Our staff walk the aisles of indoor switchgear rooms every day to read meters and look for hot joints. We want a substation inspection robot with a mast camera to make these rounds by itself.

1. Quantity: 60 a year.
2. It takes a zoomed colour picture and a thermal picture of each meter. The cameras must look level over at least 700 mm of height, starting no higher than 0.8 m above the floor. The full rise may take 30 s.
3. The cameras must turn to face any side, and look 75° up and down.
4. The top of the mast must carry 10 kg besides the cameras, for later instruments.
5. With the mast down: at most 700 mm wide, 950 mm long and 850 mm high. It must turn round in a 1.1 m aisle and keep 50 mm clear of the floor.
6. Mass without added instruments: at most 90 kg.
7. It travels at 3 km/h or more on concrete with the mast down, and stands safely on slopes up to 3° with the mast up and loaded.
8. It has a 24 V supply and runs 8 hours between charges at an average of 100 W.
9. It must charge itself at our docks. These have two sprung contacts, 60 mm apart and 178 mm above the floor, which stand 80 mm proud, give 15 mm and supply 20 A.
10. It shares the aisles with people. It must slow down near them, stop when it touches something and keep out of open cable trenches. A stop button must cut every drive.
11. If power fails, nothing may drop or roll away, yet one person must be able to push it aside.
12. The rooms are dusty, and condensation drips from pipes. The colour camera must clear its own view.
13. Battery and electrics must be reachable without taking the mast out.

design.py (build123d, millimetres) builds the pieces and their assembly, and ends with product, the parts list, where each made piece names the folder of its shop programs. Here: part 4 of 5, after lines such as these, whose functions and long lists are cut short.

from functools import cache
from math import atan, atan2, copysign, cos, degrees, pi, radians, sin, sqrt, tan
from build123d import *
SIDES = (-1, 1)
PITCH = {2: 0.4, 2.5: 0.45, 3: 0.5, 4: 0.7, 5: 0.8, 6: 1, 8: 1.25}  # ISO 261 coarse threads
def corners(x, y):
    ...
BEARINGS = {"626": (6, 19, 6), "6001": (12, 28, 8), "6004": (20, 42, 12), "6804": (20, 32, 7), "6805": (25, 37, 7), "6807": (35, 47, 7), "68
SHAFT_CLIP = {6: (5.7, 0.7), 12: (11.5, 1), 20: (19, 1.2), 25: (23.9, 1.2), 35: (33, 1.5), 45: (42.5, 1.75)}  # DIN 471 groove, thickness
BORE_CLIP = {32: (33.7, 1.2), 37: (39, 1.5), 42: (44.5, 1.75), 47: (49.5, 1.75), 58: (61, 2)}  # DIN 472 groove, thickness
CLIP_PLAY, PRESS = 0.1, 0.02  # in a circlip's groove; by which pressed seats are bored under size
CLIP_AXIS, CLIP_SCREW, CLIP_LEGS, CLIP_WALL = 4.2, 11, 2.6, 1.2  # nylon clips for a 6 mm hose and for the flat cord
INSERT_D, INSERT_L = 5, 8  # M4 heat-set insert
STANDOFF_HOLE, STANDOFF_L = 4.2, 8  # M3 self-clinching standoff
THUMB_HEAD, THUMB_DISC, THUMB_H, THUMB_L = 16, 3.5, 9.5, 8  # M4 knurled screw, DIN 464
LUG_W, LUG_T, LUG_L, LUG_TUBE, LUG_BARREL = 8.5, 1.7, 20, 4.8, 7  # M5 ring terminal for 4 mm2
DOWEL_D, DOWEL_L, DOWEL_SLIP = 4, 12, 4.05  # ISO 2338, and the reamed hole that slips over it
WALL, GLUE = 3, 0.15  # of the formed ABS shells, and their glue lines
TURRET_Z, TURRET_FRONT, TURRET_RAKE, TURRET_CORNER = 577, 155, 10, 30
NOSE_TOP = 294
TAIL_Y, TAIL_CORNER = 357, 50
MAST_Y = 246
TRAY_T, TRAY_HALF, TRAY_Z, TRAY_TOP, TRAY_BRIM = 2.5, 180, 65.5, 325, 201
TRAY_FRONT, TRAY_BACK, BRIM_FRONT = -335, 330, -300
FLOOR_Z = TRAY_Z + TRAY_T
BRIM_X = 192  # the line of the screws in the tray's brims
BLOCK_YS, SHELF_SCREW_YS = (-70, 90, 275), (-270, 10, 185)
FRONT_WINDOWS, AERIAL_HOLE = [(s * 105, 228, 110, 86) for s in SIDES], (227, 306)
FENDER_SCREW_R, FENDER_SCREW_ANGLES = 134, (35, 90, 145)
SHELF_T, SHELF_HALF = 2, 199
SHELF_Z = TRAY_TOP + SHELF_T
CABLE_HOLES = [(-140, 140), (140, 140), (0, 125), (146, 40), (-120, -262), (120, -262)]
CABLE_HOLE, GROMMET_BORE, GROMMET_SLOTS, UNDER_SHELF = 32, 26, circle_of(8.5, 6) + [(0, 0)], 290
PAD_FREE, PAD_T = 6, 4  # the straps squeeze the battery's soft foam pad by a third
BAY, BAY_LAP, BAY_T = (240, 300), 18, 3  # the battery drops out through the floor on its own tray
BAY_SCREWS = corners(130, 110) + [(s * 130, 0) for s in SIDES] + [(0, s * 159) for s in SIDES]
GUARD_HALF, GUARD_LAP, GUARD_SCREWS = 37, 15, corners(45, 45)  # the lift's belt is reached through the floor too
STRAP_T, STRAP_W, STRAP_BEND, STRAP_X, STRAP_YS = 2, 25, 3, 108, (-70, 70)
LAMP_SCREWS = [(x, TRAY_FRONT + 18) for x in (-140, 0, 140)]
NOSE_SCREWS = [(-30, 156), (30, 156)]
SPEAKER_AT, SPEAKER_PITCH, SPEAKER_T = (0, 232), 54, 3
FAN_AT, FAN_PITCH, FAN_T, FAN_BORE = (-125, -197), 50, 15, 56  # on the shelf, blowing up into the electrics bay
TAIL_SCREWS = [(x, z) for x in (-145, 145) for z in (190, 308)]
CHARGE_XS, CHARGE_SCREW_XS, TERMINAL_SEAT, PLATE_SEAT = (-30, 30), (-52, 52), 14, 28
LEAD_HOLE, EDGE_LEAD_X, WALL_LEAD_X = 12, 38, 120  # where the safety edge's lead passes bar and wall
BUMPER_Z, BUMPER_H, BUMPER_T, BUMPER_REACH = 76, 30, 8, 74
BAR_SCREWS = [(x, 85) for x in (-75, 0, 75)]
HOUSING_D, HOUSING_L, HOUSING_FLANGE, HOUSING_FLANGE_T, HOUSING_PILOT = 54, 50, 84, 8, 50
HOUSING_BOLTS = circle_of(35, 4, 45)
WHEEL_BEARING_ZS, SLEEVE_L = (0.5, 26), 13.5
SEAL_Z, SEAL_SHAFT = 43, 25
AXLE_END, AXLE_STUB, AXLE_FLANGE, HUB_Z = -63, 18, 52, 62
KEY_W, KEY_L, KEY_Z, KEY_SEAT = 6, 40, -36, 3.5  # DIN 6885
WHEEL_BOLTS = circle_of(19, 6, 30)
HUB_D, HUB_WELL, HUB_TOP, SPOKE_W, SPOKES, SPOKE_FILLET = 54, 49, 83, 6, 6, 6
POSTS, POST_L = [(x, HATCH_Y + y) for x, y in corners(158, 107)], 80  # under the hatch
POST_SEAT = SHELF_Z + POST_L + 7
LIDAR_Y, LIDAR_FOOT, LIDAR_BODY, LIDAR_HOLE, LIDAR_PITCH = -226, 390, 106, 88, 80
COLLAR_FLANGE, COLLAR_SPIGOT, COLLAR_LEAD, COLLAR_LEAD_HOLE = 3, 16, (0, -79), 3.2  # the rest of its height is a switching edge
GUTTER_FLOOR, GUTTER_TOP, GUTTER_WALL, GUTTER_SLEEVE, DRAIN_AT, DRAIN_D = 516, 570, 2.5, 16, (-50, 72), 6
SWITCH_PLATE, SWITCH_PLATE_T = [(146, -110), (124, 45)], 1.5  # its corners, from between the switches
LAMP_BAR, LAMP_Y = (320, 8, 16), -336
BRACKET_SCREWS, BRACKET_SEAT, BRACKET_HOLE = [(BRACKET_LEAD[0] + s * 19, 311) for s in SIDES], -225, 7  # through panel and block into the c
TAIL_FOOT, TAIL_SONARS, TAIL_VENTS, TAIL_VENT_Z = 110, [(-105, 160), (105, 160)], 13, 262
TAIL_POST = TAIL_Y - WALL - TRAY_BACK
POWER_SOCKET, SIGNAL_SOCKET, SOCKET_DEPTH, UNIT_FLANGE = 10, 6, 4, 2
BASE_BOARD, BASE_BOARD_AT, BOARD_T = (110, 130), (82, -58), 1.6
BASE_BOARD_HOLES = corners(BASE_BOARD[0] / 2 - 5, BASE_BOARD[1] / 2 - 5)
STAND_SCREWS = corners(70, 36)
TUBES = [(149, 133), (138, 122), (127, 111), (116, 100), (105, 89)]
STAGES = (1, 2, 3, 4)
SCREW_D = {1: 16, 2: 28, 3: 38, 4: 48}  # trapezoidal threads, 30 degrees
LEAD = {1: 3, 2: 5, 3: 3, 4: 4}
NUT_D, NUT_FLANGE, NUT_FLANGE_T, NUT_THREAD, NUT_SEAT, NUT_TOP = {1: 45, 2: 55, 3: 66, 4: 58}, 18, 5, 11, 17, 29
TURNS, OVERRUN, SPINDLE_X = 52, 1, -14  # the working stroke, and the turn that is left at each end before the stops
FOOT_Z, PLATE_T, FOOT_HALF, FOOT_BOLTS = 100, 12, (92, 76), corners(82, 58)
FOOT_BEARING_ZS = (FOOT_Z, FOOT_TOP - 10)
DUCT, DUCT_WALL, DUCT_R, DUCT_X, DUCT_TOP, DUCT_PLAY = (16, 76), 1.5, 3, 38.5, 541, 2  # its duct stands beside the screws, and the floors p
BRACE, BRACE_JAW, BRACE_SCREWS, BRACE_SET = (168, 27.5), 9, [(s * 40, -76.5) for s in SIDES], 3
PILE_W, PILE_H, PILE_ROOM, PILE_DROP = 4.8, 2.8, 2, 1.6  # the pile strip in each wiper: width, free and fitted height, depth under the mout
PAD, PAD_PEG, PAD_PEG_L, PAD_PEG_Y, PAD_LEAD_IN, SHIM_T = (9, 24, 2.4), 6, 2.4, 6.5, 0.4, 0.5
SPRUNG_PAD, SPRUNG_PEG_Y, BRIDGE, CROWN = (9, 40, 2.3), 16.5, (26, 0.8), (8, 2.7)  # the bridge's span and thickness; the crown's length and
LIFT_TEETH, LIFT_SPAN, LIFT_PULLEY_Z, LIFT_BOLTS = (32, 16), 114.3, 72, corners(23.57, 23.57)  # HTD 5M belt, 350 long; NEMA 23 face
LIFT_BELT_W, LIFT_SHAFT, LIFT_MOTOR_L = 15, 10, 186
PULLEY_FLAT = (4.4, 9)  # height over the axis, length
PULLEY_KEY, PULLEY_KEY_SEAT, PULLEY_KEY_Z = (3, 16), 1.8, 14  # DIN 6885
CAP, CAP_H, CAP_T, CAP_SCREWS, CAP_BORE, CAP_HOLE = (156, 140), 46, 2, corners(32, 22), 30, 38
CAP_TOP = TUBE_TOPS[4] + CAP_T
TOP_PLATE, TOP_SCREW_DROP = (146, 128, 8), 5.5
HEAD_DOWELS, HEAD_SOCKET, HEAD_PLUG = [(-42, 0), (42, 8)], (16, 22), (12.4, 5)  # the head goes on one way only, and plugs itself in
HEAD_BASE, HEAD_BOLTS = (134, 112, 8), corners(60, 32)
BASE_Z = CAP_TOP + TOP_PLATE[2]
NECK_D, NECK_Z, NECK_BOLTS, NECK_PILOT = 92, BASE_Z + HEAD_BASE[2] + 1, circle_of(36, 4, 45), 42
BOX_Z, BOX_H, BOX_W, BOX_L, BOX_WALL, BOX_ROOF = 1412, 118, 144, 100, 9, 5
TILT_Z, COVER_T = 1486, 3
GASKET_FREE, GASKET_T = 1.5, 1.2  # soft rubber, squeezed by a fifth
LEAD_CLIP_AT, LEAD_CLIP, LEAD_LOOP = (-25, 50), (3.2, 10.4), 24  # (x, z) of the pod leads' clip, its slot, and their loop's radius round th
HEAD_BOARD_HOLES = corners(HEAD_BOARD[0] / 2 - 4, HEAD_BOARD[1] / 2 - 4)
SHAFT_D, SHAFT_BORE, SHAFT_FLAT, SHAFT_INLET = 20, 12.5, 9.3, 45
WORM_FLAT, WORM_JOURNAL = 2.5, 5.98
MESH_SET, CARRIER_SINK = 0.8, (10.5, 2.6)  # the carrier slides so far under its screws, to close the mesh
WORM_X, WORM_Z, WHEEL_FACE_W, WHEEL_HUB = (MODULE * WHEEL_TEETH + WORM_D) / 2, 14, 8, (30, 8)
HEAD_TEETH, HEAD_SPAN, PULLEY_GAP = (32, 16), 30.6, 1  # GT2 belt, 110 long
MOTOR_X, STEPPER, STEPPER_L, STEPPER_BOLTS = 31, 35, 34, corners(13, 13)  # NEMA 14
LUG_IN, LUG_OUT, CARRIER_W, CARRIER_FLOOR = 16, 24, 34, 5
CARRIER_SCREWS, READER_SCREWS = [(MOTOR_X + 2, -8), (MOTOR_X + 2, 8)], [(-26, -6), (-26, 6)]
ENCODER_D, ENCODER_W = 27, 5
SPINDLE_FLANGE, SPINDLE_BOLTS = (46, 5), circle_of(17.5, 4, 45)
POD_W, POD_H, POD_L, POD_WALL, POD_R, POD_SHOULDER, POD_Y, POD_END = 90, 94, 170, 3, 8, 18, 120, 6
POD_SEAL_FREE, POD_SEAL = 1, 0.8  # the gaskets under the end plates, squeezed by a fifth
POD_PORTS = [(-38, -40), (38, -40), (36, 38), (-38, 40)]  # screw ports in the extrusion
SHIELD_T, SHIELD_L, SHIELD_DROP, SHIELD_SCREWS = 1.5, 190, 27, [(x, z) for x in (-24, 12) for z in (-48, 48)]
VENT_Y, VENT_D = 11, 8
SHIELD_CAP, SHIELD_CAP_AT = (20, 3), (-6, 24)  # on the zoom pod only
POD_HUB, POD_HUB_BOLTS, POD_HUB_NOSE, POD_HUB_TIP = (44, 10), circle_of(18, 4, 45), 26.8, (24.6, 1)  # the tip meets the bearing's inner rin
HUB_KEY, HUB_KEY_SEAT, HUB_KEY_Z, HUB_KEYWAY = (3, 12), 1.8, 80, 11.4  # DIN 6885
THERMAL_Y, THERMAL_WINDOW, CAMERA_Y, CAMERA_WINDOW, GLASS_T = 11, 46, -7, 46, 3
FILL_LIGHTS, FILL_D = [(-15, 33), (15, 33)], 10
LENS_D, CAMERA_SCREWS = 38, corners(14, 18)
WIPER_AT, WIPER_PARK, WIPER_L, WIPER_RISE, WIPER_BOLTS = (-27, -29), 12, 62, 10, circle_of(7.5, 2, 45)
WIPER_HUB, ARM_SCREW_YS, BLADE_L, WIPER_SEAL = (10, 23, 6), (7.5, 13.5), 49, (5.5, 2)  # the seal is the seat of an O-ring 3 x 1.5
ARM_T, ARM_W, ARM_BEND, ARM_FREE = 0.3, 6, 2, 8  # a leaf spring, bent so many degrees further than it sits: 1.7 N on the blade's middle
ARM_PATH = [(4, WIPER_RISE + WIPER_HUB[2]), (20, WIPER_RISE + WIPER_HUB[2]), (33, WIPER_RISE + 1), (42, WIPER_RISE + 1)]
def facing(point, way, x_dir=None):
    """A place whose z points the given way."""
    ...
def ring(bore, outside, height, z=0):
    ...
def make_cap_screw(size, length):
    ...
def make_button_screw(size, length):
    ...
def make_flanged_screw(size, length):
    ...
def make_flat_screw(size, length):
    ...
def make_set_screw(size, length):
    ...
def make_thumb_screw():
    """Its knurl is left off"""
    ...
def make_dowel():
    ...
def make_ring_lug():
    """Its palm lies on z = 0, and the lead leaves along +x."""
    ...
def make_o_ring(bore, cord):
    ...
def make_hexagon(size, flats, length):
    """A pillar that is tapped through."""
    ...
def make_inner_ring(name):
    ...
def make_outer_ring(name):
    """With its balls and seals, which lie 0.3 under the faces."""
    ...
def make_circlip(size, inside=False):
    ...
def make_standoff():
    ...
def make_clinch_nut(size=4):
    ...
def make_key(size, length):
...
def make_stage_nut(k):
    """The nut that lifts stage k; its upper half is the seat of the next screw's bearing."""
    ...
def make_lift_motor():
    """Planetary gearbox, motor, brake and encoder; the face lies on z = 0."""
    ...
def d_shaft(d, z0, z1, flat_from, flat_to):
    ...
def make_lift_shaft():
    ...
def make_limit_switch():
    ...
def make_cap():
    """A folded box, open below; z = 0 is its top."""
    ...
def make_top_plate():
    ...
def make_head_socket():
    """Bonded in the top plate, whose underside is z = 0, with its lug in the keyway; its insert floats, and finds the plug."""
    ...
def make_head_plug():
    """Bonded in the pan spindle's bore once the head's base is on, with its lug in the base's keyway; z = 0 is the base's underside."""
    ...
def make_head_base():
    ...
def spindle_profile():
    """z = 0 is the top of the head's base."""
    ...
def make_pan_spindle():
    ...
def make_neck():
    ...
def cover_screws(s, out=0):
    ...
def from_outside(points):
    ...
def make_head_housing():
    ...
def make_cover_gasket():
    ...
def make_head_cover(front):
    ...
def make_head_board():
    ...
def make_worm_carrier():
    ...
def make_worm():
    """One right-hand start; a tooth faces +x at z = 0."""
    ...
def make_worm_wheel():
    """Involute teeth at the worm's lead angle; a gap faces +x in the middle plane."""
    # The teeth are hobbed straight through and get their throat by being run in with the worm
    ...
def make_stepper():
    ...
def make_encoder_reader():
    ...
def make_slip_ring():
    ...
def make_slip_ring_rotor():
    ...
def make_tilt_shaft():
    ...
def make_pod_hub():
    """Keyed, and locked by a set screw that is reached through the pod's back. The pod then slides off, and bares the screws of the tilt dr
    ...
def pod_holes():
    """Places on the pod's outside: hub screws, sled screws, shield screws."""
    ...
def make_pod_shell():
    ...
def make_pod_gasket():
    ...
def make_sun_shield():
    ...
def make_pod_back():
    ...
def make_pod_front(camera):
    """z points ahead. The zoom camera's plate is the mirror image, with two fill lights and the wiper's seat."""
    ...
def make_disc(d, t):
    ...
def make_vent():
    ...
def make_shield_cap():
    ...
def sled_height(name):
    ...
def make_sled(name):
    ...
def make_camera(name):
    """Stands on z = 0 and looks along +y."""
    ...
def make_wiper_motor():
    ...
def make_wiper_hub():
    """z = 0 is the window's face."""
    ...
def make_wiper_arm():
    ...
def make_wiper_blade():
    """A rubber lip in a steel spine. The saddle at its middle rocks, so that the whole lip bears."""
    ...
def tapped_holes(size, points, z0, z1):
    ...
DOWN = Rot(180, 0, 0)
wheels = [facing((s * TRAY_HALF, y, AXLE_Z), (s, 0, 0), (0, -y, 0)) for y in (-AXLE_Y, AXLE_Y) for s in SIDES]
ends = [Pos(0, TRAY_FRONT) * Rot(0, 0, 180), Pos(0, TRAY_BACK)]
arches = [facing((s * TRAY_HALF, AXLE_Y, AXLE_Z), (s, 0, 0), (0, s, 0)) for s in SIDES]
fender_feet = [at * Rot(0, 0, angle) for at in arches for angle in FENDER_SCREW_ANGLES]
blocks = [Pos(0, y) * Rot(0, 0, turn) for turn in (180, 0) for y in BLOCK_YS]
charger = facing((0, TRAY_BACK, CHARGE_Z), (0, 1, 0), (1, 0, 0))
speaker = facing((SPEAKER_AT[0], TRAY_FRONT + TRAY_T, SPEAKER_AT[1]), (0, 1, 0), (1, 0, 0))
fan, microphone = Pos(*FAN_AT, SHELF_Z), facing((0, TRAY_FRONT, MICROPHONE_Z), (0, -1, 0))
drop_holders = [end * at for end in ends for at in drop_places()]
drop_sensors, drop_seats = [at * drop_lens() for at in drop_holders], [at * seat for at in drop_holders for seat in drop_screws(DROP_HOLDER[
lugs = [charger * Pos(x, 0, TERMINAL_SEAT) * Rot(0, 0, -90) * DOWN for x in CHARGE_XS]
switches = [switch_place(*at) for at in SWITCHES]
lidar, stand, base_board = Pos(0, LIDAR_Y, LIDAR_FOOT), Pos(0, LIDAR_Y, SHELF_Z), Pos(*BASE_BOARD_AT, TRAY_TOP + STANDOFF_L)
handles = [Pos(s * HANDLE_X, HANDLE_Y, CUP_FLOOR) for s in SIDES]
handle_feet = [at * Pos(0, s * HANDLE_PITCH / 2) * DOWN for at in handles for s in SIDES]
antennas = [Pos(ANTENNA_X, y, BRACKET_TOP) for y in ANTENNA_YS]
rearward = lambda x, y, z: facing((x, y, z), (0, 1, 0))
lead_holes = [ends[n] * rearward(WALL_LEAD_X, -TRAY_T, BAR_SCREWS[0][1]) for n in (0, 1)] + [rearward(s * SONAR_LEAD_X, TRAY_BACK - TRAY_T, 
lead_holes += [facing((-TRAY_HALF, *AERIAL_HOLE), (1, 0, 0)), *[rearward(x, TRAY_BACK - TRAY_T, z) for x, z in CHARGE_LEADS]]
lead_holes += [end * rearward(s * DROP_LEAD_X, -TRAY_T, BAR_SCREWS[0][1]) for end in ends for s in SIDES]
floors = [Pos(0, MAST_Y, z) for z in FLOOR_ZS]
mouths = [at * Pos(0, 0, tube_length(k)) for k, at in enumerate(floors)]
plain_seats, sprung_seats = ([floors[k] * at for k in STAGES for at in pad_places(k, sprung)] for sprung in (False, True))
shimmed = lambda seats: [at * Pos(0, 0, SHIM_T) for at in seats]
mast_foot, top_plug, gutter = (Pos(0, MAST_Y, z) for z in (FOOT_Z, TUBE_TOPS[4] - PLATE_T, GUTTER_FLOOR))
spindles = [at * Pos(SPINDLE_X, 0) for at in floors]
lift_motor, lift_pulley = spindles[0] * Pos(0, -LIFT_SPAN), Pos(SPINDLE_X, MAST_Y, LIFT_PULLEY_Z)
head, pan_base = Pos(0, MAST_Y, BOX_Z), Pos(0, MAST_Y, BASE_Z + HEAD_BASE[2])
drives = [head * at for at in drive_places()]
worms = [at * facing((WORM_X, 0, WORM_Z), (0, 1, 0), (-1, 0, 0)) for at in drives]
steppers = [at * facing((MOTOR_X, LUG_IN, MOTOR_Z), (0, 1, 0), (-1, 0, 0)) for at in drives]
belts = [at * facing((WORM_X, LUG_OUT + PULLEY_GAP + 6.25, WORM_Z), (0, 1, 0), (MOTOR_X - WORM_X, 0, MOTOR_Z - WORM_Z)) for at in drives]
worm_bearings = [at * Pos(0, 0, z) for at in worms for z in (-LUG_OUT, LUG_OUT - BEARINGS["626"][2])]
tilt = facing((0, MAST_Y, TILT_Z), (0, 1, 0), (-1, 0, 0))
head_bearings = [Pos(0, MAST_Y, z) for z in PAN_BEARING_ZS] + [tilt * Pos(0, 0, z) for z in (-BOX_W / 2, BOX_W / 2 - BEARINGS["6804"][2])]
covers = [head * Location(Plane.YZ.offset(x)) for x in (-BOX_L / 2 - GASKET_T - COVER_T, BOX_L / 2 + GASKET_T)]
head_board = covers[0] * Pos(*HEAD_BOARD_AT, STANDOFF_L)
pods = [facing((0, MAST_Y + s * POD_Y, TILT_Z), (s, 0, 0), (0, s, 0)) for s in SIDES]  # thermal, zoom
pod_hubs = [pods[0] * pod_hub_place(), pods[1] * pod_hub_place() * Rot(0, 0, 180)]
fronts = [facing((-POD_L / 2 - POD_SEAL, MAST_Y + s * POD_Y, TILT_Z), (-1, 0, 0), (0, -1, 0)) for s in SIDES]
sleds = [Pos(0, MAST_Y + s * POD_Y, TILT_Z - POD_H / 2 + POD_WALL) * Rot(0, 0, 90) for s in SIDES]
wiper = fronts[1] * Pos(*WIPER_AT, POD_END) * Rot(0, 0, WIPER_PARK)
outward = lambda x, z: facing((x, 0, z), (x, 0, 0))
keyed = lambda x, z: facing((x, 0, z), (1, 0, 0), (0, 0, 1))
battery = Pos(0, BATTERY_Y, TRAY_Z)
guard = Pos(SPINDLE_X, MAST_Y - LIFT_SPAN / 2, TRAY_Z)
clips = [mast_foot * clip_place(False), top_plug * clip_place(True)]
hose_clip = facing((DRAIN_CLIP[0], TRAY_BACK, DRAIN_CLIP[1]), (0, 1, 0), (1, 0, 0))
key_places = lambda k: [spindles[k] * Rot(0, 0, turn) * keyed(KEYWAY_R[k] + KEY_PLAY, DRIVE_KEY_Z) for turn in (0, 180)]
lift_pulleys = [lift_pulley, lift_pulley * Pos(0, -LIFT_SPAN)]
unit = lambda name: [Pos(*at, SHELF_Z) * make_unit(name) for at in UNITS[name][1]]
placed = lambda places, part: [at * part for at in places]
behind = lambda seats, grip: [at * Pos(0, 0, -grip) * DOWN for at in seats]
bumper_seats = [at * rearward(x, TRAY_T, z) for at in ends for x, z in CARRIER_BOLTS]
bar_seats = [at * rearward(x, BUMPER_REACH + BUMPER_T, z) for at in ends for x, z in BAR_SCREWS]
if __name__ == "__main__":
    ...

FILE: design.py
    fender_seats = [at * Pos(FENDER_SCREW_R, 0, WALL) for at in fender_feet]
    strap_seats = [battery * at * Pos(0, 0, STRAP_T) for at in battery_screws()]
    bay_seats = [battery * Pos(x, y, -BAY_T) * DOWN for x, y in BAY_SCREWS]
    guard_seats = [guard * Pos(x, y, -WALL) * DOWN for x, y in GUARD_SCREWS]
    speaker_seats = [speaker * Pos(x, y, SPEAKER_T) for x, y in corners(SPEAKER_PITCH / 2, SPEAKER_PITCH / 2)]
    fan_seats = [fan * Pos(x, y, FAN_T) for x, y in corners(FAN_PITCH / 2, FAN_PITCH / 2)]
    lamp_seats = [Pos(x, y, NOSE_TOP + WALL) for x, y in LAMP_SCREWS]
    bracket_seats = [facing((BRACKET_SEAT, y, z), (-1, 0, 0)) for y, z in BRACKET_SCREWS]
    shelf_seats = [Pos(s * BRIM_X, y, SHELF_Z) for s in SIDES for y in SHELF_SCREW_YS]
    unit_seats = [Pos(x, y, SHELF_Z + UNIT_FLANGE) for x, y in unit_screws(4)] + [stand * Pos(x, y, SHELF_T) for x, y in STAND_SCREWS]
    thumb_seats = [Pos(x, y, SHELF_Z + UNIT_FLANGE) for x, y in unit_screws(2)]
    brace_seats = [Pos(x, MAST_Y + y, SHELF_Z + SHELF_T) for x, y in BRACE_SCREWS]
    unit_nuts = behind(unit_seats + thumb_seats, UNIT_FLANGE + SHELF_T) + behind(brace_seats, 2 * SHELF_T) + behind(fan_seats, FAN_T + SHELF_T)
    tray_nuts = behind(fender_seats + guard_seats, WALL + TRAY_T) + behind(bay_seats, BAY_T + TRAY_T) + behind(shelf_seats, SHELF_T + TRAY_T)
    front_nuts = behind(speaker_seats, SPEAKER_T + TRAY_T) + behind(lamp_seats, WALL + TRAY_T)

    assembly = Compound(children=[
        make_tray(),  # Chassis tray-1
        make_front_wall(),  # Front wall-1
        Location(Plane.XZ.offset(-TRAY_BACK)) * make_rear_wall(),  # Rear wall-1
        *placed(tray_nuts, make_clinch_nut()),  # Tray nut
        *placed(front_nuts, make_clinch_nut()),  # Front wall nut
        behind([hose_clip * Pos(CLIP_SCREW, 0)], TRAY_T)[0] * make_clinch_nut(),  # Rear wall nut-1
        *placed(behind(bumper_seats, 2 * TRAY_T), make_clinch_nut(6)),  # Bumper nut
        *placed(behind(bracket_seats, TRAY_T - TRAY_HALF - BRACKET_SEAT), make_clinch_nut(5)),  # Bracket nut
        *placed(ends, make_bumper_carrier()),  # Bumper carrier
        *placed(ends, make_bumper_bar()),  # Bumper bar
        *placed(ends, make_safety_edge()),  # Safety edge
        *placed(bumper_seats, make_button_screw(6, 10)),  # Bumper bolt
        *placed(bar_seats, make_flat_screw(4, 14)),  # Bar screw
        *placed(behind(bar_seats, BUMPER_T + TRAY_T), make_clinch_nut()),  # Bar nut
        *placed(drop_holders, make_drop_holder()),  # Drop sensor holder
        *placed(drop_sensors, make_drop_sensor()),  # Drop sensor
        *placed(drop_seats, make_button_screw(3, 10)),  # Holder screw
        *placed(wheels, make_axle_housing()),  # Axle housing
        *[at * Pos(0, 0, z) * make_outer_ring("6004") for at in wheels for z in WHEEL_BEARING_ZS],  # Wheel bearing outer
        *[at * Pos(0, 0, z) * make_inner_ring("6004") for at in wheels for z in WHEEL_BEARING_ZS],  # Wheel bearing inner
        *placed([at * Pos(0, 0, WHEEL_BEARING_ZS[1] - SLEEVE_L) for at in wheels] + [Pos(0, MAST_Y, BOX_Z - SLEEVE_L)], make_bearing_sleeve()),  # Bearing sleeve
        *[at * Pos(0, 0, WHEEL_BEARING_ZS[1] + BEARINGS["6004"][2]) * make_circlip(42, True) for at in wheels],  # Housing circlip
        *[at * Pos(0, 0, WHEEL_BEARING_ZS[0] - SHAFT_CLIP[20][1]) * make_circlip(20) for at in wheels],  # Axle circlip
        *placed([at * Pos(0, 0, SEAL_Z) for at in wheels], make_axle_seal()),  # Axle seal
        *placed(wheels, make_axle()),  # Axle
        *placed([at * keyed(AXLE_STUB / 2 - KEY_SEAT, KEY_Z) for at in wheels], make_key(KEY_W, KEY_L)),  # Axle key
        *placed(wheels, make_wheel_motor()),  # Wheel motor
        *placed(wheels, make_wheel_motor_output()),  # Wheel motor output
        *[at * Pos(x, y, HOUSING_FLANGE_T) * make_cap_screw(6, 20) for at in wheels for x, y in HOUSING_BOLTS],  # Housing screw
        *placed(wheels, make_rim()),  # Rim
        *placed(wheels, make_tyre()),  # Tyre
        *[at * Pos(x, y, HUB_TOP) * make_button_screw(5, 30) for at in wheels for x, y in WHEEL_BOLTS],  # Wheel screw
        *placed(arches, make_fender()),  # Fender
        *placed(fender_feet, make_fender_bracket()),  # Fender bracket
        *placed(fender_seats, make_button_screw(4, 8)),  # Fender screw
        battery * Pos(0, 0, -BAY_T) * make_battery_tray(),  # Battery tray-1
        battery * make_battery_pad(),  # Battery pad-1
        battery * Pos(0, 0, PAD_T) * make_battery(),  # Battery-1
        *placed([battery * Pos(0, y) for y in STRAP_YS], make_battery_strap()),  # Battery strap
        *placed([battery * at for at in battery_ends()], make_battery_stop()),  # Battery stop
        *placed(strap_seats, make_button_screw(4, 8)),  # Strap screw
        *placed(behind(strap_seats, STRAP_T + BAY_T), make_clinch_nut()),  # Strap nut
        *placed(bay_seats, make_button_screw(4, 8)),  # Battery tray screw
        guard * make_belt_guard(),  # Belt guard-1
        *placed(guard_seats, make_button_screw(4, 8)),  # Guard screw
        charger * make_charge_block(),  # Charge block-1
        *placed([charger * Pos(x, 0, PLATE_SEAT) for x in CHARGE_XS], make_charge_plate()),  # Charge plate
        *placed([charger * Pos(x, 0) for x in CHARGE_XS], ring(5.3, 8, PLATE_SEAT - TERMINAL_SEAT, TERMINAL_SEAT)),  # Terminal sleeve
        *placed(lugs, make_ring_lug()),  # Charge lug
        *[at * Pos(0, 0, LUG_T) * make_flanged_screw(5, 20) for at in lugs],  # Terminal screw
        *[charger * Pos(x, 0, -TRAY_T) * DOWN * make_button_screw(4, 12) for x in CHARGE_SCREW_XS],  # Charge block screw
        speaker * make_speaker(),  # Speaker-1
        *placed(speaker_seats, make_button_screw(4, 8)),  # Speaker screw
        microphone * make_microphone(),  # Microphone-1
        fan * make_fan(),  # Fan-1
        *placed(fan_seats, make_button_screw(4, 20)),  # Fan screw
        make_nose(),  # Nose-1
        make_nose_block(),  # Nose block-1
        *[rearward(x, TRAY_FRONT, z) * ring(4, INSERT_D, INSERT_L, -INSERT_L) for x, z in NOSE_SCREWS],  # Nose insert
        *[rearward(x, TRAY_FRONT + TRAY_T, z) * make_button_screw(4, 10) for x, z in NOSE_SCREWS],  # Nose screw
        *placed(sonar_places() + [rearward(x, TAIL_Y, z) for x, z in TAIL_SONARS], make_sonar()),  # Ultrasonic sensor
        Pos(0, 0, NOSE_TOP) * make_lamp_shelf(),  # Lamp shelf-1
        *placed(lamp_seats, make_button_screw(4, 8)),  # Lamp shelf screw
        Pos(0, LAMP_Y, NOSE_TOP + WALL) * make_lamp_bar(),  # LED bar-1
        Pos(0, 0, NOSE_TOP + WALL) * make_light_strip(),  # Light strip-1
        make_left_panel(),  # Left panel-1
        make_right_panel(),  # Right panel-1
        *placed(blocks, make_panel_block()),  # Panel block
        *[at * Pos(BRIM_X, 0, TRAY_TOP - TRAY_T) * ring(4, INSERT_D, INSERT_L, -INSERT_L) for at in blocks],  # Panel insert
        *[at * Pos(BRIM_X, 0, SHELF_Z) * make_button_screw(4, 12) for at in blocks],  # Panel screw
        make_antenna_bracket(),  # Antenna bracket-1
        Pos(0, AERIAL_HOLE[0]) * Rot(0, 0, 180) * make_antenna_block(),  # Antenna block-1
        *placed(bracket_seats, make_cap_screw(5, 50)),  # Bracket screw
        *placed(antennas, make_antenna_base()),  # Antenna base
        *placed(antennas, make_antenna_rod()),  # Antenna rod
        make_tail(),  # Tail panel-1
        *[rearward(x, TRAY_BACK, z) * make_hexagon(4, 7, TAIL_POST) for x, z in TAIL_SCREWS],  # Tail post
        *[rearward(x, TRAY_BACK - TRAY_T, z) * DOWN * make_button_screw(4, 8) for x, z in TAIL_SCREWS],  # Tail post screw
        *[rearward(x, TAIL_Y, z) * make_button_screw(4, 10) for x, z in TAIL_SCREWS],  # Tail screw
        make_hood(),  # Hood-1
        make_hatch_frame(),  # Hatch frame-1
        make_hatch_seal(),  # Hatch seal-1
        make_hatch(),  # Hatch-1
        *[Pos(x, y, POST_SEAT + 0.1) * make_disc(10, 3) for x, y in POSTS],  # Hatch magnet
        *placed(handles, make_handle()),  # Hatch handle
        *[at * ring(4, INSERT_D, INSERT_L, -INSERT_L) for at in handle_feet],  # Handle insert
        *[at * Pos(0, 0, WALL) * make_button_screw(4, 10) for at in handle_feet],  # Handle screw
        *[Pos(x, y, SHELF_Z) * make_hexagon(5, 10, POST_L) for x, y in POSTS],  # Hood post
        *[Pos(x, y, POST_SEAT) * make_flat_screw(5, 20) for x, y in POSTS],  # Hood screw
        *[Pos(x, y, TRAY_TOP) * DOWN * make_button_screw(5, 12) for x, y in POSTS],  # Post screw
        Pos(0, MAST_Y, TURRET_Z) * make_collar(),  # Collar-1
        Pos(0, MAST_Y, TURRET_Z + COLLAR_FLANGE) * make_collar_edge(),  # Collar edge-1
        gutter * make_gutter(),  # Mast gutter-1
        gutter * make_gutter_seal(),  # Gutter seal-1
        *[gutter * at * make_button_screw(3, 6) for at in gutter_screws(GUTTER_WALL)],  # Gutter screw
        Pos(0, LIDAR_Y) * make_lidar_cowl(),  # Lidar cowl-1
        switches[0] * make_panel_switch(40, 34),  # Emergency stop button-1
        switches[1] * make_panel_switch(22, 19),  # Power switch-1
        switches[2] * make_key_switch(),  # Recovery switch-1
        switch_place(0) * Pos(0, 0, -WALL - SWITCH_PLATE_T) * make_switch_plate(),  # Switch plate-1
        *[at * Pos(0, 0, -WALL - SWITCH_PLATE_T) * make_switch_nut() for at in switches],  # Switch nut
        Pos(0, 0, TRAY_TOP) * make_shelf(),  # Electronics shelf-1
        *placed(shelf_seats, make_button_screw(4, 8)),  # Shelf screw
        Pos(0, MAST_Y, SHELF_Z) * make_mast_brace(),  # Mast brace-1
        *placed(brace_seats, make_flanged_screw(4, 8)),  # Brace screw
        *placed([Pos(x, y, TRAY_TOP) for x, y in CABLE_HOLES], make_grommet(CABLE_HOLE, GROMMET_BORE, SHELF_T)),  # Grommet
        *placed(lead_holes, make_grommet(LEAD_HOLE, 8, TRAY_T)),  # Wall grommet
        *unit("Computer"),  # Computer
        *unit("Router"),  # Router
        *unit("Wheel driver"),  # Wheel driver
        *unit("Lift driver"),  # Lift driver
        *unit("Safety relay"),  # Safety relay
        *unit("Contactor"),  # Contactor
        *unit("Main fuse"),  # Main fuse
        *unit("Charge diode"),  # Charge diode
        *unit("Battery isolator"),  # Battery isolator
        *unit("Converter"),  # Converter
        *unit("Inertial sensor"),  # Inertial sensor
        *unit("Sensor controller"),  # Sensor controller
        *unit("Brake release unit"),  # Brake release unit
        *placed(unit_seats, make_button_screw(4, 8)),  # Unit screw
        *placed(thumb_seats, make_thumb_screw()),  # Thumb screw
        *placed(unit_nuts, make_clinch_nut()),  # Unit nut
        base_board * make_base_board(),  # Control board-1
        *[at * Pos(x, y, -STANDOFF_L) * make_standoff() for at, holes in ((base_board, BASE_BOARD_HOLES), (head_board, HEAD_BOARD_HOLES)) for x, y in holes],  # Board standoff
        *[at * Pos(x, y, BOARD_T) * make_button_screw(3, 8) for at, holes in ((base_board, BASE_BOARD_HOLES), (head_board, HEAD_BOARD_HOLES)) for x, y in holes],  # Board screw
        stand * make_lidar_stand(),  # Lidar stand-1
        lidar * make_lidar_body(),  # Lidar body-1
        lidar * make_lidar_window(),  # Lidar window-1
        *[lidar * Pos(x, y, -SHELF_T) * DOWN * make_button_screw(4, 10) for x, y in corners(LIDAR_PITCH / 2, LIDAR_PITCH / 2)],  # Lidar screw
        mast_foot * make_mast_foot(),  # Mast foot-1
        Pos(DUCT_X, MAST_Y, FOOT_Z) * make_cord_duct(),  # Cord duct-1
        Pos(DUCT_X, MAST_Y, DUCT_TOP) * make_cord_saddle(),  # Cord saddle-1
        *[Pos(x, MAST_Y + y, FLOOR_Z) * ring(8.4, 18, FOOT_Z - FLOOR_Z) for x, y in FOOT_BOLTS],  # Foot spacer
        *[Pos(x, MAST_Y + y, TRAY_Z) * DOWN * make_button_screw(8, 45) for x, y in FOOT_BOLTS],  # Foot screw
        *[Pos(SPINDLE_X, MAST_Y, z) * make_outer_ring("6001") for z in FOOT_BEARING_ZS],  # Foot bearing outer
        *[Pos(SPINDLE_X, MAST_Y, z) * make_inner_ring("6001") for z in FOOT_BEARING_ZS],  # Foot bearing inner
        Pos(SPINDLE_X, MAST_Y, FOOT_Z - SHAFT_CLIP[12][1]) * make_circlip(12),  # Foot circlip-1
        lift_motor * make_lift_motor(),  # Lift motor-1
        lift_motor * make_lift_shaft(),  # Lift motor shaft-1
        *[lift_motor * Pos(x, y, -PLATE_T) * DOWN * make_flanged_screw(4, 20) for x, y in LIFT_BOLTS],  # Lift motor screw
        lift_pulleys[0] * make_pulley(5, LIFT_TEETH[0], LIFT_SHAFT, LIFT_BELT_W, 8, 22, PULLEY_KEY[0]),  # Spindle pulley-1
        lift_pulleys[1] * make_pulley(5, LIFT_TEETH[1], LIFT_SHAFT, LIFT_BELT_W, 8, 22, PULLEY_KEY[0]),  # Lift pulley-1
        *placed([at * Rot(0, 0, 180) * keyed(LIFT_SHAFT / 2 - PULLEY_KEY_SEAT, PULLEY_KEY_Z) for at in lift_pulleys], make_key(*PULLEY_KEY)),  # Pulley key
        *[at * outward(x + 6, 4) * make_set_screw(4, 6) for at, x in zip(lift_pulleys, (PULLEY_FLAT[0], LIFT_SHAFT / 2 - 0.5))],  # Lift set screw
        lift_pulley * Pos(0, 0, 8.75) * Rot(0, 0, -90) * make_belt(5, LIFT_TEETH, LIFT_SPAN, LIFT_BELT_W),  # Lift belt-1
        floors[0] * make_tube(0),  # Fixed tube-1
        floors[1] * make_tube(1),  # First tube-1
        floors[2] * make_tube(2),  # Second tube-1
        floors[3] * make_tube(3),  # Third tube-1
        floors[4] * make_tube(4),  # Fourth tube-1
        mouths[0] * make_wiper(0),  # Fixed wiper-1
        mouths[1] * make_wiper(1),  # First wiper-1
        mouths[2] * make_wiper(2),  # Second wiper-1
        mouths[3] * make_wiper(3),  # Third wiper-1
        mouths[0] * Pos(0, 0, -PILE_DROP) * make_pile_strip(0),  # Fixed pile strip-1
        mouths[1] * Pos(0, 0, -PILE_DROP) * make_pile_strip(1),  # First pile strip-1
        mouths[2] * Pos(0, 0, -PILE_DROP) * make_pile_strip(2),  # Second pile strip-1
        mouths[3] * Pos(0, 0, -PILE_DROP) * make_pile_strip(3),  # Third pile strip-1
        floors[1] * make_floor(1),  # First floor-1
        floors[2] * make_floor(2),  # Second floor-1
        floors[3] * make_floor(3),  # Third floor-1
        floors[4] * make_floor(4),  # Fourth floor-1
        spindles[1] * make_stage_nut(1),  # First nut-1
        spindles[2] * make_stage_nut(2),  # Second nut-1
        spindles[3] * make_stage_nut(3),  # Third nut-1
        spindles[4] * make_stage_nut(4),  # Fourth nut-1
        spindles[0] * make_lead_screw(1),  # First lead screw-1
        spindles[1] * make_lead_screw(2),  # Second lead screw-1
        spindles[2] * make_lead_screw(3),  # Third lead screw-1
        spindles[3] * make_lead_screw(4),  # Fourth lead screw-1
        spindles[1] * Pos(0, 0, NUT_SEAT) * make_outer_ring("6805"),  # Second bearing outer-1
        spindles[1] * Pos(0, 0, NUT_SEAT) * make_inner_ring("6805"),  # Second bearing inner-1
        spindles[2] * Pos(0, 0, NUT_SEAT) * make_outer_ring("6807"),  # Third bearing outer-1
        spindles[2] * Pos(0, 0, NUT_SEAT) * make_inner_ring("6807"),  # Third bearing inner-1
        spindles[3] * Pos(0, 0, NUT_SEAT) * make_outer_ring("6809"),  # Fourth bearing outer-1
        spindles[3] * Pos(0, 0, NUT_SEAT) * make_inner_ring("6809"),  # Fourth bearing inner-1
        spindles[1] * Pos(0, 0, NUT_SEAT + 7) * make_circlip(37, True),  # Second bore circlip-1
        spindles[2] * Pos(0, 0, NUT_SEAT + 7) * make_circlip(47, True),  # Third bore circlip-1
        spindles[3] * Pos(0, 0, NUT_SEAT + 7) * make_circlip(58, True),  # Fourth bore circlip-1
        spindles[1] * Pos(0, 0, NUT_SEAT - SHAFT_CLIP[25][1]) * make_circlip(25),  # Second shaft circlip-1
        spindles[2] * Pos(0, 0, NUT_SEAT - SHAFT_CLIP[35][1]) * make_circlip(35),  # Third shaft circlip-1
        spindles[3] * Pos(0, 0, NUT_SEAT - SHAFT_CLIP[45][1]) * make_circlip(45),  # Fourth shaft circlip-1
        *placed(key_places(1), make_drive_key(1)),  # First drive key
        *placed(key_places(2), make_drive_key(2)),  # Second drive key
        *placed(key_places(3), make_drive_key(3)),  # Third drive key
        *[spindles[k] * Pos(x, y, -NUT_FLANGE_T) * DOWN * make_flat_screw(3, 16) for k in STAGES for x, y in nut_screws(k)],  # Nut screw
        *[floors[k] * at * make_button_screw(4, 8) for k in range(5) for at in plug_screws(k)],  # Tube screw
        *placed(plain_seats, make_shim(PAD, PAD_PEG_Y)),  # Short shim
        *placed(shimmed(plain_seats), make_pad()),  # Guide pad
        *placed(sprung_seats, make_shim(SPRUNG_PAD, SPRUNG_PEG_Y)),  # Long shim
        *placed(shimmed(sprung_seats), make_pad_spring()),  # Pad spring
        *placed(shimmed(sprung_seats), make_sprung_pad()),  # Sprung pad
        *placed([floors[0] * at for at in sensor_places(0)], make_limit_switch()),  # Limit switch
        *[floors[1] * at * Pos(0, 0, -2) * make_disc(6, 2) for at in sensor_places(1)],  # Limit magnet
        top_plug * make_top_plug(),  # Top plug-1
        *[floors[4] * at * make_button_screw(4, 8) for at in plug_screws(4, tube_length(4) - TOP_SCREW_DROP)],  # Top plug screw
        *placed(clips, make_cord_clip()),  # Cord clip
        hose_clip * make_hose_clip(),  # Hose clip-1
        *[at * Pos(CLIP_SCREW, 0, CLIP_LEGS) * make_button_screw(4, 10) for at in clips + [hose_clip]],  # Clip screw
        Pos(0, MAST_Y, CAP_TOP) * make_cap(),  # Mast cap-1
        Pos(0, MAST_Y, CAP_TOP) * make_top_plate(),  # Top plate-1
        *[Pos(x, MAST_Y + y, BASE_Z - DOWEL_L / 2) * make_dowel() for x, y in HEAD_DOWELS],  # Head dowel
        Pos(0, MAST_Y, CAP_TOP) * make_head_socket(),  # Head socket-1
        Pos(0, MAST_Y, BASE_Z) * make_head_plug(),  # Head plug-1
        *[Pos(x, MAST_Y + y, BASE_Z) * make_flat_screw(5, 20) for x, y in CAP_SCREWS],  # Top plate screw
        Pos(0, MAST_Y, BASE_Z) * make_head_base(),  # Head base-1
        *[pan_base * Pos(x, y) * make_cap_screw(6, 14) for x, y in HEAD_BOLTS],  # Head screw
        pan_base * make_pan_spindle(),  # Pan spindle-1
        *[Pos(x, MAST_Y + y, BASE_Z) * DOWN * make_flat_screw(4, 12) for x, y in SPINDLE_BOLTS],  # Spindle screw
        head * make_neck(),  # Neck-1
        *[Pos(x, MAST_Y + y, NECK_Z + 10) * DOWN * make_cap_screw(5, 30) for x, y in NECK_BOLTS],  # Neck screw
        *placed(head_bearings, make_outer_ring("6804")),  # Head bearing outer
        *placed(head_bearings, make_inner_ring("6804")),  # Head bearing inner
        head_bearings[0] * Pos(0, 0, -BORE_CLIP[32][1]) * make_circlip(32, True),  # Neck circlip-1
        head_bearings[1] * Pos(0, 0, BEARINGS["6804"][2]) * make_circlip(20),  # Spindle circlip-1
        pan_base * Pos(0, 0, spindle_profile()[-1][1]) * make_slip_ring(),  # Slip ring-1
        pan_base * Pos(0, 0, spindle_profile()[-1][1]) * make_slip_ring_rotor(),  # Slip ring rotor-1
        head * make_head_housing(),  # Head housing-1
        *placed([head * Location(Plane.YZ.offset(x)) for x in (-BOX_L / 2 - GASKET_FREE, BOX_L / 2)], make_cover_gasket()),  # Cover gasket
        covers[0] * make_head_cover(True),  # Front cover-1
        covers[1] * make_head_cover(False),  # Rear cover-1
        *[head * at * make_button_screw(3, 10) for s in SIDES for at in cover_screws(s, GASKET_T + COVER_T)],  # Cover screw
        head_board * make_head_board(),  # Head board-1
        *placed(drives, make_worm_carrier()),  # Worm carrier
        *[drive * at * Pos(0, 0, -CARRIER_SINK[1]) * make_flanged_screw(4, 12) for drive in drives for at in from_outside(CARRIER_SCREWS)],  # Carrier screw

        *placed(worms, make_worm()),  # Worm
        *placed(worm_bearings, make_outer_ring("626")),  # Worm bearing outer
        *placed(worm_bearings, make_inner_ring("626")),  # Worm bearing inner
        *[at * Pos(0, 0, z) * make_circlip(6) for at in worms for z in (-LUG_OUT - SHAFT_CLIP[6][1], LUG_OUT)],  # Worm circlip
        *placed(drives, make_worm_wheel()),  # Worm wheel
        *[at * outward(-SHAFT_FLAT - 5, WORM_Z + (WHEEL_FACE_W + WHEEL_HUB[1]) / 2) * make_set_screw(4, 5) for at in drives],  # Wheel set screw
        *placed(steppers, make_stepper()),  # Stepper motor
        *placed(steppers, d_shaft(5, -11.9, 22, 7, 22)),  # Stepper rotor
        *[at * Pos(x, y, LUG_OUT - LUG_IN) * make_flanged_screw(3, 12) for at in steppers for x, y in STEPPER_BOLTS],  # Stepper screw
        *[at * Pos(0, 0, LUG_OUT + PULLEY_GAP) * make_pulley(2, HEAD_TEETH[0], 6, 6, 5.5, 14) for at in worms],  # Worm pulley
        *[at * Pos(0, 0, LUG_OUT - LUG_IN + PULLEY_GAP) * make_pulley(2, HEAD_TEETH[1], 5, 6, 5.5, 13) for at in steppers],  # Stepper pulley
        *[at * outward(x + 4, z + PULLEY_GAP + 2.75) * make_set_screw(3, 4) for w, m in zip(worms, steppers) for at, x, z in ((w, WORM_FLAT, LUG_OUT), (m, 2, LUG_OUT - LUG_IN))],  # Pulley set screw
        *placed(belts, make_belt(2, HEAD_TEETH, HEAD_SPAN, 6)),  # Head belt
        *placed(drives, ring(SHAFT_D + 0.1, ENCODER_D, ENCODER_W, WORM_Z - WHEEL_FACE_W / 2 - ENCODER_W)),  # Encoder ring
        *placed(drives, make_encoder_reader()),  # Encoder reader
        *[drive * at * make_flat_screw(3, 14) for drive in drives for at in from_outside(READER_SCREWS)],  # Reader screw
        tilt * make_tilt_shaft(),  # Tilt shaft-1
        *[tilt * keyed(SHAFT_D / 2 - HUB_KEY_SEAT, s * HUB_KEY_Z) * make_key(*HUB_KEY) for s in SIDES],  # Hub key
        head * facing((LEAD_CLIP_AT[0], BOX_W / 2 - BOX_WALL, LEAD_CLIP_AT[1]), (0, -1, 0), (1, 0, 0)) * make_lead_clip(),  # Lead clip-1
        *placed([tilt * facing((0, -SHAFT_D / 2, SHAFT_INLET), (0, -1, 0)), *[at * rearward(EDGE_LEAD_X, BUMPER_REACH - TRAY_T, BAR_SCREWS[0][1]) * DOWN for at in ends]], make_cable_bush()),  # Cable bush
        *placed(pods, make_pod_shell()),  # Pod shell
        *placed(pod_hubs, make_pod_hub()),  # Pod hub
        *[at * outward(-SHAFT_FLAT - 10, POD_HUB[1] / 2) * make_set_screw(5, 10) for at in pod_hubs],  # Hub set screw
        *[pod * at * make_flat_screw(3, 10) for pod in pods for at in pod_holes()[0]],  # Hub screw
        *placed(pods, make_sun_shield()),  # Sun shield
        *[pod * at * Pos(0, 0, SHIELD_T) * make_button_screw(3, 5) for pod in pods for at in pod_holes()[2]],  # Shield screw
        pods[1] * facing((SHIELD_CAP_AT[0], POD_H / 2 + SHIELD_T, SHIELD_CAP_AT[1]), (0, 1, 0)) * make_shield_cap(),  # Shield cap-1
        *[pod * Pos(0, VENT_Y) * outward(POD_W / 2, 0) * make_vent() for pod in pods],  # Vent plug
        *placed([pod * Pos(0, 0, z) for pod, s in zip(pods, SIDES) for z in (-POD_L / 2 - POD_SEAL_FREE, POD_L / 2)[::s]], make_pod_gasket()),  # Pod gasket
        *placed([pods[0] * Pos(0, 0, -POD_L / 2 - POD_SEAL - POD_END), pods[1] * Pos(0, 0, POD_L / 2 + POD_SEAL)], make_pod_back()),  # Pod back
        *[pod * facing((x, y, s * (POD_L / 2 + POD_SEAL + POD_END)), (0, 0, s)) * make_button_screw(4, 16) for pod, s in zip(pods, SIDES) for x, y in POD_PORTS],  # Pod back screw
        fronts[0] * make_pod_front(False),  # Thermal front-1
        fronts[1] * make_pod_front(True),  # Camera front-1
        *[front * Pos(-s * x, y, POD_END) * make_flat_screw(4, 16) for front, s in zip(fronts, SIDES) for x, y in POD_PORTS],  # Pod front screw
        fronts[0] * Pos(0, THERMAL_Y, POD_END - GLASS_T) * make_disc(THERMAL_WINDOW, GLASS_T),  # Thermal window-1
        fronts[1] * Pos(0, CAMERA_Y, POD_END - GLASS_T) * make_disc(CAMERA_WINDOW, GLASS_T),  # Camera window-1
        *[fronts[1] * Pos(x, y, POD_END - 14) * make_disc(FILL_D, 14) for x, y in FILL_LIGHTS],  # Fill light
        sleds[0] * make_sled("thermal"),  # Thermal sled-1
        sleds[1] * make_sled("zoom"),  # Camera sled-1
        sleds[0] * Pos(0, 0, sled_height("thermal")) * make_camera("thermal"),  # Thermal imager-1
        sleds[1] * Pos(0, 0, sled_height("zoom")) * make_camera("zoom"),  # Zoom camera-1
        *[pods[0] * at * make_flat_screw(3, 40) for at in pod_holes()[1]],  # Imager screw
        *[pods[1] * at * make_flat_screw(3, 16) for at in pod_holes()[1]],  # Camera screw
        fronts[1] * Pos(*WIPER_AT) * make_wiper_motor(),  # Wiper motor-1
        *[fronts[1] * Pos(*WIPER_AT) * Pos(x, y, POD_END) * make_button_screw(2.5, 10) for x, y in WIPER_BOLTS],  # Wiper motor screw
        wiper * d_shaft(3, -POD_END - 7.9, WIPER_RISE + 6, 2, WIPER_RISE + 6),  # Wiper shaft-1
        fronts[1] * Pos(*WIPER_AT, WIPER_SEAL[1] / 2) * make_o_ring(3, 1.5),  # Wiper seal-1
        wiper * make_wiper_hub(),  # Wiper hub-1
        wiper * outward(5, WIPER_RISE + WIPER_HUB[2] / 2) * make_set_screw(3, 4),  # Wiper set screw-1
        wiper * make_wiper_arm(),  # Wiper arm-1
        *[wiper * Pos(0, y, ARM_PATH[0][1] + ARM_T) * make_button_screw(2.5, 5) for y in ARM_SCREW_YS],  # Wiper arm screw
        wiper * make_wiper_blade(),  # Wiper blade-1
    ])


    # ------------------------------------------------------------------ pieces
    ALU, EXTRUDED, SHEET_ALU, STEEL, BRONZE, POM = "aluminium 6061-T6", "aluminium 6063-T6", "aluminium 5052-H32", "mild steel S235", "phosphor bronze", "acetal (POM)"
    SILVER, BLACK, DARK, WHITE, PALE = "#b4b7bd paint", "#1b1d22 paint", "#2b2d33 paint", "#e6e6e8 paint", "#d3d2d6 paint"
    ORDINALS = ("Fixed", "First", "Second", "Third", "Fourth")
    WHEEL_NAMES = ("front right wheel", "front left wheel", "rear right wheel", "rear left wheel")

    def made(material, finish, *names, **words):
        return {name: {"folder": name.lower().replace(" ", "_"), "material": material, "finish": finish, **words} for name in names}

    def bought(what, *names, **words):
        return {name: {"bought": what, **words} for name in names}

    def thread(male, d, pitch, z0, z1):
        return {"male": male, "d": d, "pitch": pitch, "from": [0, 0, z0], "to": [0, 0, z1]}

    def pulley(name, pitch, teeth, bore, hub, hub_d):
        size = 3 if pitch == 2 else 4
        hole = {"male": False, "d": size, "pitch": PITCH[size], "from": [hub_d / 2, 0, hub / 2], "to": [bore / 2, 0, hub / 2]}
        return bought(f"{'GT2' if pitch == 2 else 'HTD 5M'} toothed pulley, {teeth} teeth, bore {bore}{' with keyway' * (pitch == 5)}, one set screw", name, material="aluminium", finish="aluminium", threads=[hole])

    def circlip(size, *names, inside=False, lugs=True):
        """Where a circlip's lugs have no room, a plain ring sits in the same groove."""
        groove, thick = (BORE_CLIP if inside else SHAFT_CLIP)[size]
        kind = f"{'bore' if inside else 'shaft'} circlip {('DIN 472' if inside else 'DIN 471') if lugs else 'without lugs,'}"
        return bought(f"{kind} {size} x {thick}, groove {groove} x {thick + CLIP_PLAY:g}", *names, material="spring steel", finish="blackened steel", flexible=True)

    def flanged(name, size, length):
        return bought(f"flanged button head screw M{size} x {length} with thread lock", name, material="steel", finish="stainless steel", threads=[thread(True, size, PITCH[size], 0, -length)])

    def boxed(name, what, grams, finish):
        return bought(what, name, finish=finish, grams=grams)

    WHEEL_DRIVE = "brushless right-angle gear motor 24 V 200 W, 36:1, hollow shaft 18, with encoder and spring brake with a second, diode-coupled release input"
    LIFT_DRIVE = "brushless planetary gear motor 24 V 150 W, 10:1, keyed shaft 10, with spring brake and encoder"
    HEAD_DRIVE = "hybrid stepper motor 35 x 34, NEMA 14, 1 A, 0.18 N m, D shaft 5"
    WIPER_DRIVE = "gear motor 20 mm 24 V 2 W, 60 rpm, D shaft 3, with absolute angle sensor"
    LIDAR = "360 degree safety laser scanner 24 V 10 W, Ethernet and two safe field outputs, with red display band"
    ANTENNA, SLIP_RING = "fibreglass rod antenna 2.4 and 5 GHz, N plug", "capsule slip ring 12.4 mm, 18 ways, 2 A, with Ethernet pairs"
    pieces = {
        **made(STEEL, "black paint", "Chassis tray", "Front wall", "Rear wall", "Bumper carrier"),
        **made(SHEET_ALU, "aluminium", "Battery tray", "Battery strap", "Battery stop", "Electronics shelf", "Lidar stand", "Switch plate", "Mast brace"),
        **made(ALU, "aluminium", "Bumper bar", "Axle housing", "Mast foot", "Top plug", "Worm carrier", "Pod hub", "Wiper hub", *[f"{n} floor" for n in ORDINALS[1:]]),
        **made("steel C45", "zinc steel", "Axle"),
        **made("steel C45", "steel", "Bearing sleeve", "Worm"),
        **made(ALU, "aluminium", "Rim", inside="black paint"),
        **made("foam", "black foam", "Battery pad"),
        **made(POM, "black plastic", "Charge block", "Guide pad"),
        **made(POM, "black plastic", "Sprung pad", flexible=True),
        **made("stainless spring steel 301", "blackened steel", "Wiper arm", flexible=True),
        **made("stainless spring steel 301", "stainless steel", "Pad spring", flexible=True),
        **made("PET", "white plastic", "Short shim", "Long shim"),
        **made(EXTRUDED, "aluminium", "Cord duct"),
        **made("copper", "nickel", "Charge plate"),
        **made("ABS", SILVER, "Nose", "Left panel", "Right panel", "Tail panel"),
        **made("ABS", BLACK, "Hood"),
        **made("ABS", "white plastic", "Lamp shelf"),
        **made("acrylic", "white plastic", "Light strip"),
        **made("PA12", BLACK, "Hatch", "Collar", "Lidar cowl"),
        **made("ABS", DARK, "Fender"),
        **made("PA12", SILVER, "Antenna bracket"),
        **made("PA12", "#e0461e paint", "Hatch handle"),
        **made("PA12", "black plastic", "Hatch frame", "Nose block", "Panel block", "Antenna block", "Belt guard", "Fender bracket", "Thermal sled", "Camera sled", "Mast gutter", "Cord saddle", "Drop sensor holder"),
        **made("PA12", "light grey plastic", *[f"{n} wiper" for n in ORDINALS[:4]]),
        **made(EXTRUDED, "#d3d2d6 anodised aluminium", *[f"{n} tube" for n in ORDINALS]),
        **made(SHEET_ALU, PALE, "Mast cap"),
        **made(ALU, PALE, "Top plate"),
        **made(ALU, WHITE, "Head base", "Neck", "Pod back", "Thermal front", "Camera front"),
        **made(EXTRUDED, WHITE, "Head housing", "Pod shell"),
        **made(SHEET_ALU, WHITE, "Front cover", "Rear cover", "Sun shield"),
        **made("stainless steel 303", "stainless steel", "Pan spindle", "Tilt shaft"),
        **made(BRONZE, "bronze", "Worm wheel", *[f"{n} drive key" for n in ORDINALS[1:4]]),
        **made("rubber EPDM", "black rubber", "Cover gasket", "Pod gasket"),
        **made("FR4", "green", "Control board", "Head board"),
        **bought("pressure-sensitive safety edge 27 x 14, 620 long, with switching end caps, two channels", "Safety edge", material="rubber", finish="black rubber", grams=240),
        **bought("pressure-sensitive safety edge 9 x 12, made up as a frame 178 x 164, two channels", "Collar edge", material="rubber", finish="black rubber", grams=55),
        **bought("soft foam sealing strip 3 x 3, self-adhesive, 1130 long", "Hatch seal", material="foam", finish="black foam"),
        **bought("soft foam sealing strip 3 x 3, self-adhesive, 565 long", "Gutter seal", material="foam", finish="black foam"),
        **bought("foam-cored rubber tyre 250 x 64, press-on, seat 162", "Tyre", material="rubber", finish="black rubber", grams=1000),
        **bought(WHEEL_DRIVE, "Wheel motor", finish="dark grey paint", grams=2400, threads=tapped_holes(6, HOUSING_BOLTS, -TRAY_T, -TRAY_T - 12)),
        **bought(WHEEL_DRIVE, "Wheel motor output", finish="steel", grams=250),
        **bought("rotary shaft seal 25 x 42 x 7, type A, nbr", "Axle seal", material="rubber", finish="black rubber"),
        **bought("parallel key DIN6885 A 6 x 6 x 40, steel C45", "Axle key", material="steel", finish="steel"),
        **bought("parallel key DIN6885 A 3 x 3 x 16, steel C45", "Pulley key", material="steel", finish="steel"),
        **bought("parallel key DIN6885 A 3 x 3 x 12, stainless", "Hub key", material="stainless steel 316", finish="stainless steel"),
        **bought("lithium iron phosphate pack 25.6 V 40 Ah with protection board, thermistor, shunt and charge gauge on isolated RS-485, 80 A fuse and touch-proof keyed socket", "Battery", finish="blue plastic", grams=9000),
        **bought("loudspeaker 66 mm, 8 ohm 5 W", "Speaker", finish="black plastic", grams=120),
        **bought("panel microphone with electret capsule 2 V, bonded, hole 12", "Microphone", material="ABS", finish="black plastic", grams=4),
        **bought("fan 60 x 15, 24 V 1.5 W", "Fan", finish="black plastic", grams=45),
        **bought("ultrasonic transducer for a safety evaluation unit, range 2 m, bonded, hole 19", "Ultrasonic sensor", material="ABS", finish="#2b2d33 plastic", grams=15),
        **bought("infrared time-of-flight distance sensor 5 V, range 0.3 m, 10 ms, barrel 10 x 16, bonded", "Drop sensor", material="ABS", finish="black plastic", grams=3),
        **bought("LED bar 24 V 5 W, white and amber, 320 long", "LED bar", finish="white plastic", grams=60),
        **bought(ANTENNA, "Antenna base", finish="aluminium", grams=90),
        **bought(ANTENNA, "Antenna rod", finish="#c4c6ca plastic", grams=60),
        **bought(LIDAR, "Lidar body", finish="black plastic", grams=600, threads=tapped_holes(4, corners(LIDAR_PITCH / 2, LIDAR_PITCH / 2), 0, 10)),
        **bought(LIDAR, "Lidar window", finish="#d0140f plastic", grams=200),
        **bought("mushroom emergency stop, hole 22, 24 V 6 A, two NC contacts", "Emergency stop button", finish="red plastic", grams=55, threads=[thread(True, 22, 1, 0, -16)]),
        **bought("latching push button 22 mm, 24 V 5 A", "Power switch", finish="stainless steel", grams=35, threads=[thread(True, 22, 1, 0, -16)]),
        **bought("panel key switch 22 mm, 3 positions, spring return, 24 V 3 A, three NO contacts", "Recovery switch", finish="stainless steel", grams=55, threads=[thread(True, 22, 1, 0, -16)]),
        **bought("ring nut M22 x 1 for panel switches", "Switch nut", finish="black plastic", grams=3, threads=[thread(False, 22, 1, 0, -6)]),
        **boxed("Computer", "fanless computer 24 V 25 W with four Ethernet ports, CAN, USB and sound", 1000, "dark grey paint"),
        **boxed("Router", "wireless router 24 V 5 W, two antenna sockets", 220, "black paint"),
        **boxed("Wheel driver", "dual brushless motor driver 18 to 36 V, 2 x 20 A, CAN, with two-channel safe torque off that also drops its brake outputs, and safe speed and direction inputs", 380, "black paint"),
        **boxed("Lift driver", "brushless motor driver 18 to 36 V 15 A, CAN, with two-channel safe torque off that also drops its brake output, limit inputs and safe direction input", 120, "black paint"),
        **boxed("Safety relay", "configurable two-channel safety relay 24 V for a stop button, a key, three edges, a scanner, a sensor controller, a position switch, a park signal and a contactor's mirror contact", 200, "yellow plastic"),
        **boxed("Contactor", "DC contactor 24 V coil, 100 A, with mirror contact", 300, "black plastic"),
        **boxed("Main fuse", "fuse block with 50 A drive fuse, 10 A logic fuse, 25 A charge fuse, 1 A sense fuse and negative bus", 90, "black plastic"),
        **boxed("Charge diode", "ideal diode module 24 V 30 A", 60, "black paint"),
        **boxed("Battery isolator", "rotary battery isolator 48 V 100 A", 90, "red plastic"),
        **boxed("Converter", "DC/DC converter 18 to 36 V in, 24 V 5 A out, with remote on and off", 190, "black paint"),
        **boxed("Inertial sensor", "inertial sensor 5 V with three gyroscopes and accelerometers, USB", 35, "black paint"),
        **boxed("Sensor controller", "two-channel safety evaluation unit 24 V 4 W for six ultrasonic and four distance sensors, safe field outputs, RS-485", 90, "yellow plastic"),
        **boxed("Brake release unit", "brake release supply 24 V 2 A, key input, four fused outputs, with its own protected 7 Wh reserve and charger", 170, "black plastic"),
        **bought("knurled thumb screw M4 x 8, with collar, head 16 x 9.5, with nylon patch", "Thumb screw", material="stainless steel 303", finish="stainless steel", grams=8.4, threads=[thread(True, 4, 0.7, 0, -THUMB_L)]),
        **bought("bare ring terminal 4 mm2, M5", "Charge lug", material="copper, tinned", finish="tin", grams=1.5),
        **bought("keyed blind-mate socket, 14 poles, 2 A, with locating lug and side entry, bonded, hole 16", "Head socket", material="PA6", finish="black plastic", grams=8),
        **bought("keyed blind-mate plug, 14 poles, 2 A, with locating lug, bonded, hole 12.5", "Head plug", material="PA6", finish="black plastic", grams=4),
        **bought("self-adhesive plastic cap 20 x 3", "Shield cap", material="ABS", finish="white plastic"),
        **bought("rubber grommet, hole 32, bore 26, panel 2", "Grommet", material="rubber", finish="black rubber"),
        **bought("rubber grommet, hole 12, bore 8, panel 2.5", "Wall grommet", material="rubber", finish="black rubber"),
        **bought(f"hexagon standoff M5 x {POST_L}, female-female, 10 across flats, aluminium", "Hood post", material="aluminium", finish="aluminium", threads=[thread(False, 5, 0.8, 0, POST_L)]),
        **bought(f"hexagon standoff M4 x {TAIL_POST}, female-female, 7 across flats, steel", "Tail post", material="steel", finish="zinc steel", threads=[thread(False, 4, 0.7, 0, TAIL_POST)]),
        **bought("brass round spacer M5 x 14, plain, outside 8", "Terminal sleeve", material="brass", finish="brass"),
        **bought("nylon P-clip for a 6 mm hose, hole 4.4", "Hose clip", material="PA6", finish="black plastic"),
        **bought("nylon clip for a flat cable 10 x 4, hole 4.4", "Cord clip", material="PA6", finish="black plastic"),
        **bought("self-adhesive nylon clip for three 3 mm leads", "Lead clip", material="PA6", finish="black plastic"),
        **bought("nylon cable bush, hole 10, bore 7", "Cable bush", material="PA6", finish="black plastic"),
        **flanged("Terminal screw", 5, 20), **flanged("Lift motor screw", 4, 20), **flanged("Stepper screw", 3, 12), **flanged("Brace screw", 4, 8), **flanged("Carrier screw", 4, 12),
        **bought("aluminium round spacer M8 x 32, plain, outside 18", "Foot spacer", material="aluminium", finish="aluminium"),
        **bought(LIFT_DRIVE, "Lift motor", finish="dark grey paint", grams=1800, threads=tapped_holes(4, LIFT_BOLTS, 0, 10)),
        **bought(LIFT_DRIVE, "Lift motor shaft", finish="steel", grams=31),
        **pulley("Spindle pulley", 5, LIFT_TEETH[0], LIFT_SHAFT, 8, 22), **pulley("Lift pulley", 5, LIFT_TEETH[1], LIFT_SHAFT, 8, 22),
        **pulley("Worm pulley", 2, HEAD_TEETH[0], 6, 5.5, 14), **pulley("Stepper pulley", 2, HEAD_TEETH[1], 5, 5.5, 13),
        **bought("timing belt round-tooth 5 mm, 15 wide, endless, 350 long, 70 teeth", "Lift belt", material="rubber", finish="black rubber", flexible=True),
        **bought("timing belt round-tooth 2 mm, 6 wide, endless, 110 long, 55 teeth", "Head belt", material="rubber", finish="black rubber", flexible=True),
        **bought("Hall limit switch 24 V, no contact, bonded, hole 8", "Limit switch", material="ABS", finish="black plastic", grams=8),
        **bought(HEAD_DRIVE, "Stepper motor", finish="black paint", grams=175, threads=tapped_holes(3, STEPPER_BOLTS, 0, -5)),
        **bought(HEAD_DRIVE, "Stepper rotor", finish="steel", grams=5),
        **bought("magnetic encoder ring 27 x 20 x 5", "Encoder ring", finish="black plastic", grams=6),
        **bought("absolute magnetic encoder read head 5 V, 17 bit", "Encoder reader", finish="black plastic", grams=6, threads=tapped_holes(3, READER_SCREWS, 0, 6.5)),
        **bought(SLIP_RING, "Slip ring", finish="black plastic", grams=12), **bought(SLIP_RING, "Slip ring rotor", finish="black plastic", grams=3),
        **bought("thermal imager 384 x 288, 24 V 3 W, Ethernet", "Thermal imager", finish="black paint", grams=260, threads=tapped_holes(3, CAMERA_SCREWS, 0, 6)),
        **bought("zoom camera block 2 MP, 25 x, 24 V 5 W, Ethernet", "Zoom camera", finish="black paint", grams=320, threads=tapped_holes(3, CAMERA_SCREWS, 0, 6)),
        **bought("germanium window 46 x 3", "Thermal window", material="glass", finish="#20242c plastic", grams=26),
        **bought("toughened glass window 46 x 3", "Camera window", material="glass", finish="#14161c plastic", grams=12),
        **bought("LED fill light 10 mm, 24 V 1 W", "Fill light", finish="#30343c plastic", grams=4),
        **bought("membrane vent plug, bonded, hole 8", "Vent plug", material="PA6", finish="#2b2d33 plastic"),
        **bought(WIPER_DRIVE, "Wiper motor", finish="steel", grams=45, threads=tapped_holes(2.5, WIPER_BOLTS, 0, -5)), **bought(WIPER_DRIVE, "Wiper shaft", finish="steel", grams=1),
        **bought("wiper blade with rocking saddle, 49 long", "Wiper blade", material="rubber", finish="black rubber"),
        **circlip(6, "Worm circlip"), **circlip(12, "Foot circlip"), **circlip(20, "Axle circlip"), **circlip(20, "Spindle circlip", lugs=False),
        **circlip(32, "Neck circlip", inside=True, lugs=False), **circlip(42, "Housing circlip", inside=True),
    }
    for k in STAGES:
        _, start, top = screw_span(k)
        pieces |= made("steel C45", "steel", f"{ORDINALS[k]} lead screw", threads=[thread(True, SCREW_D[k], LEAD[k], start, top)])
        pieces |= made(BRONZE, "bronze", f"{ORDINALS[k]} nut", threads=[thread(False, SCREW_D[k], LEAD[k], -NUT_FLANGE_T, NUT_THREAD)])
        pieces |= bought(f"woven pile sealing strip with centre fin {PILE_W} x {PILE_H}, self-adhesive, {2 * sum(TUBES[k]) + 5} long", f"{ORDINALS[k - 1]} pile strip", material="felt", finish="grey felt")
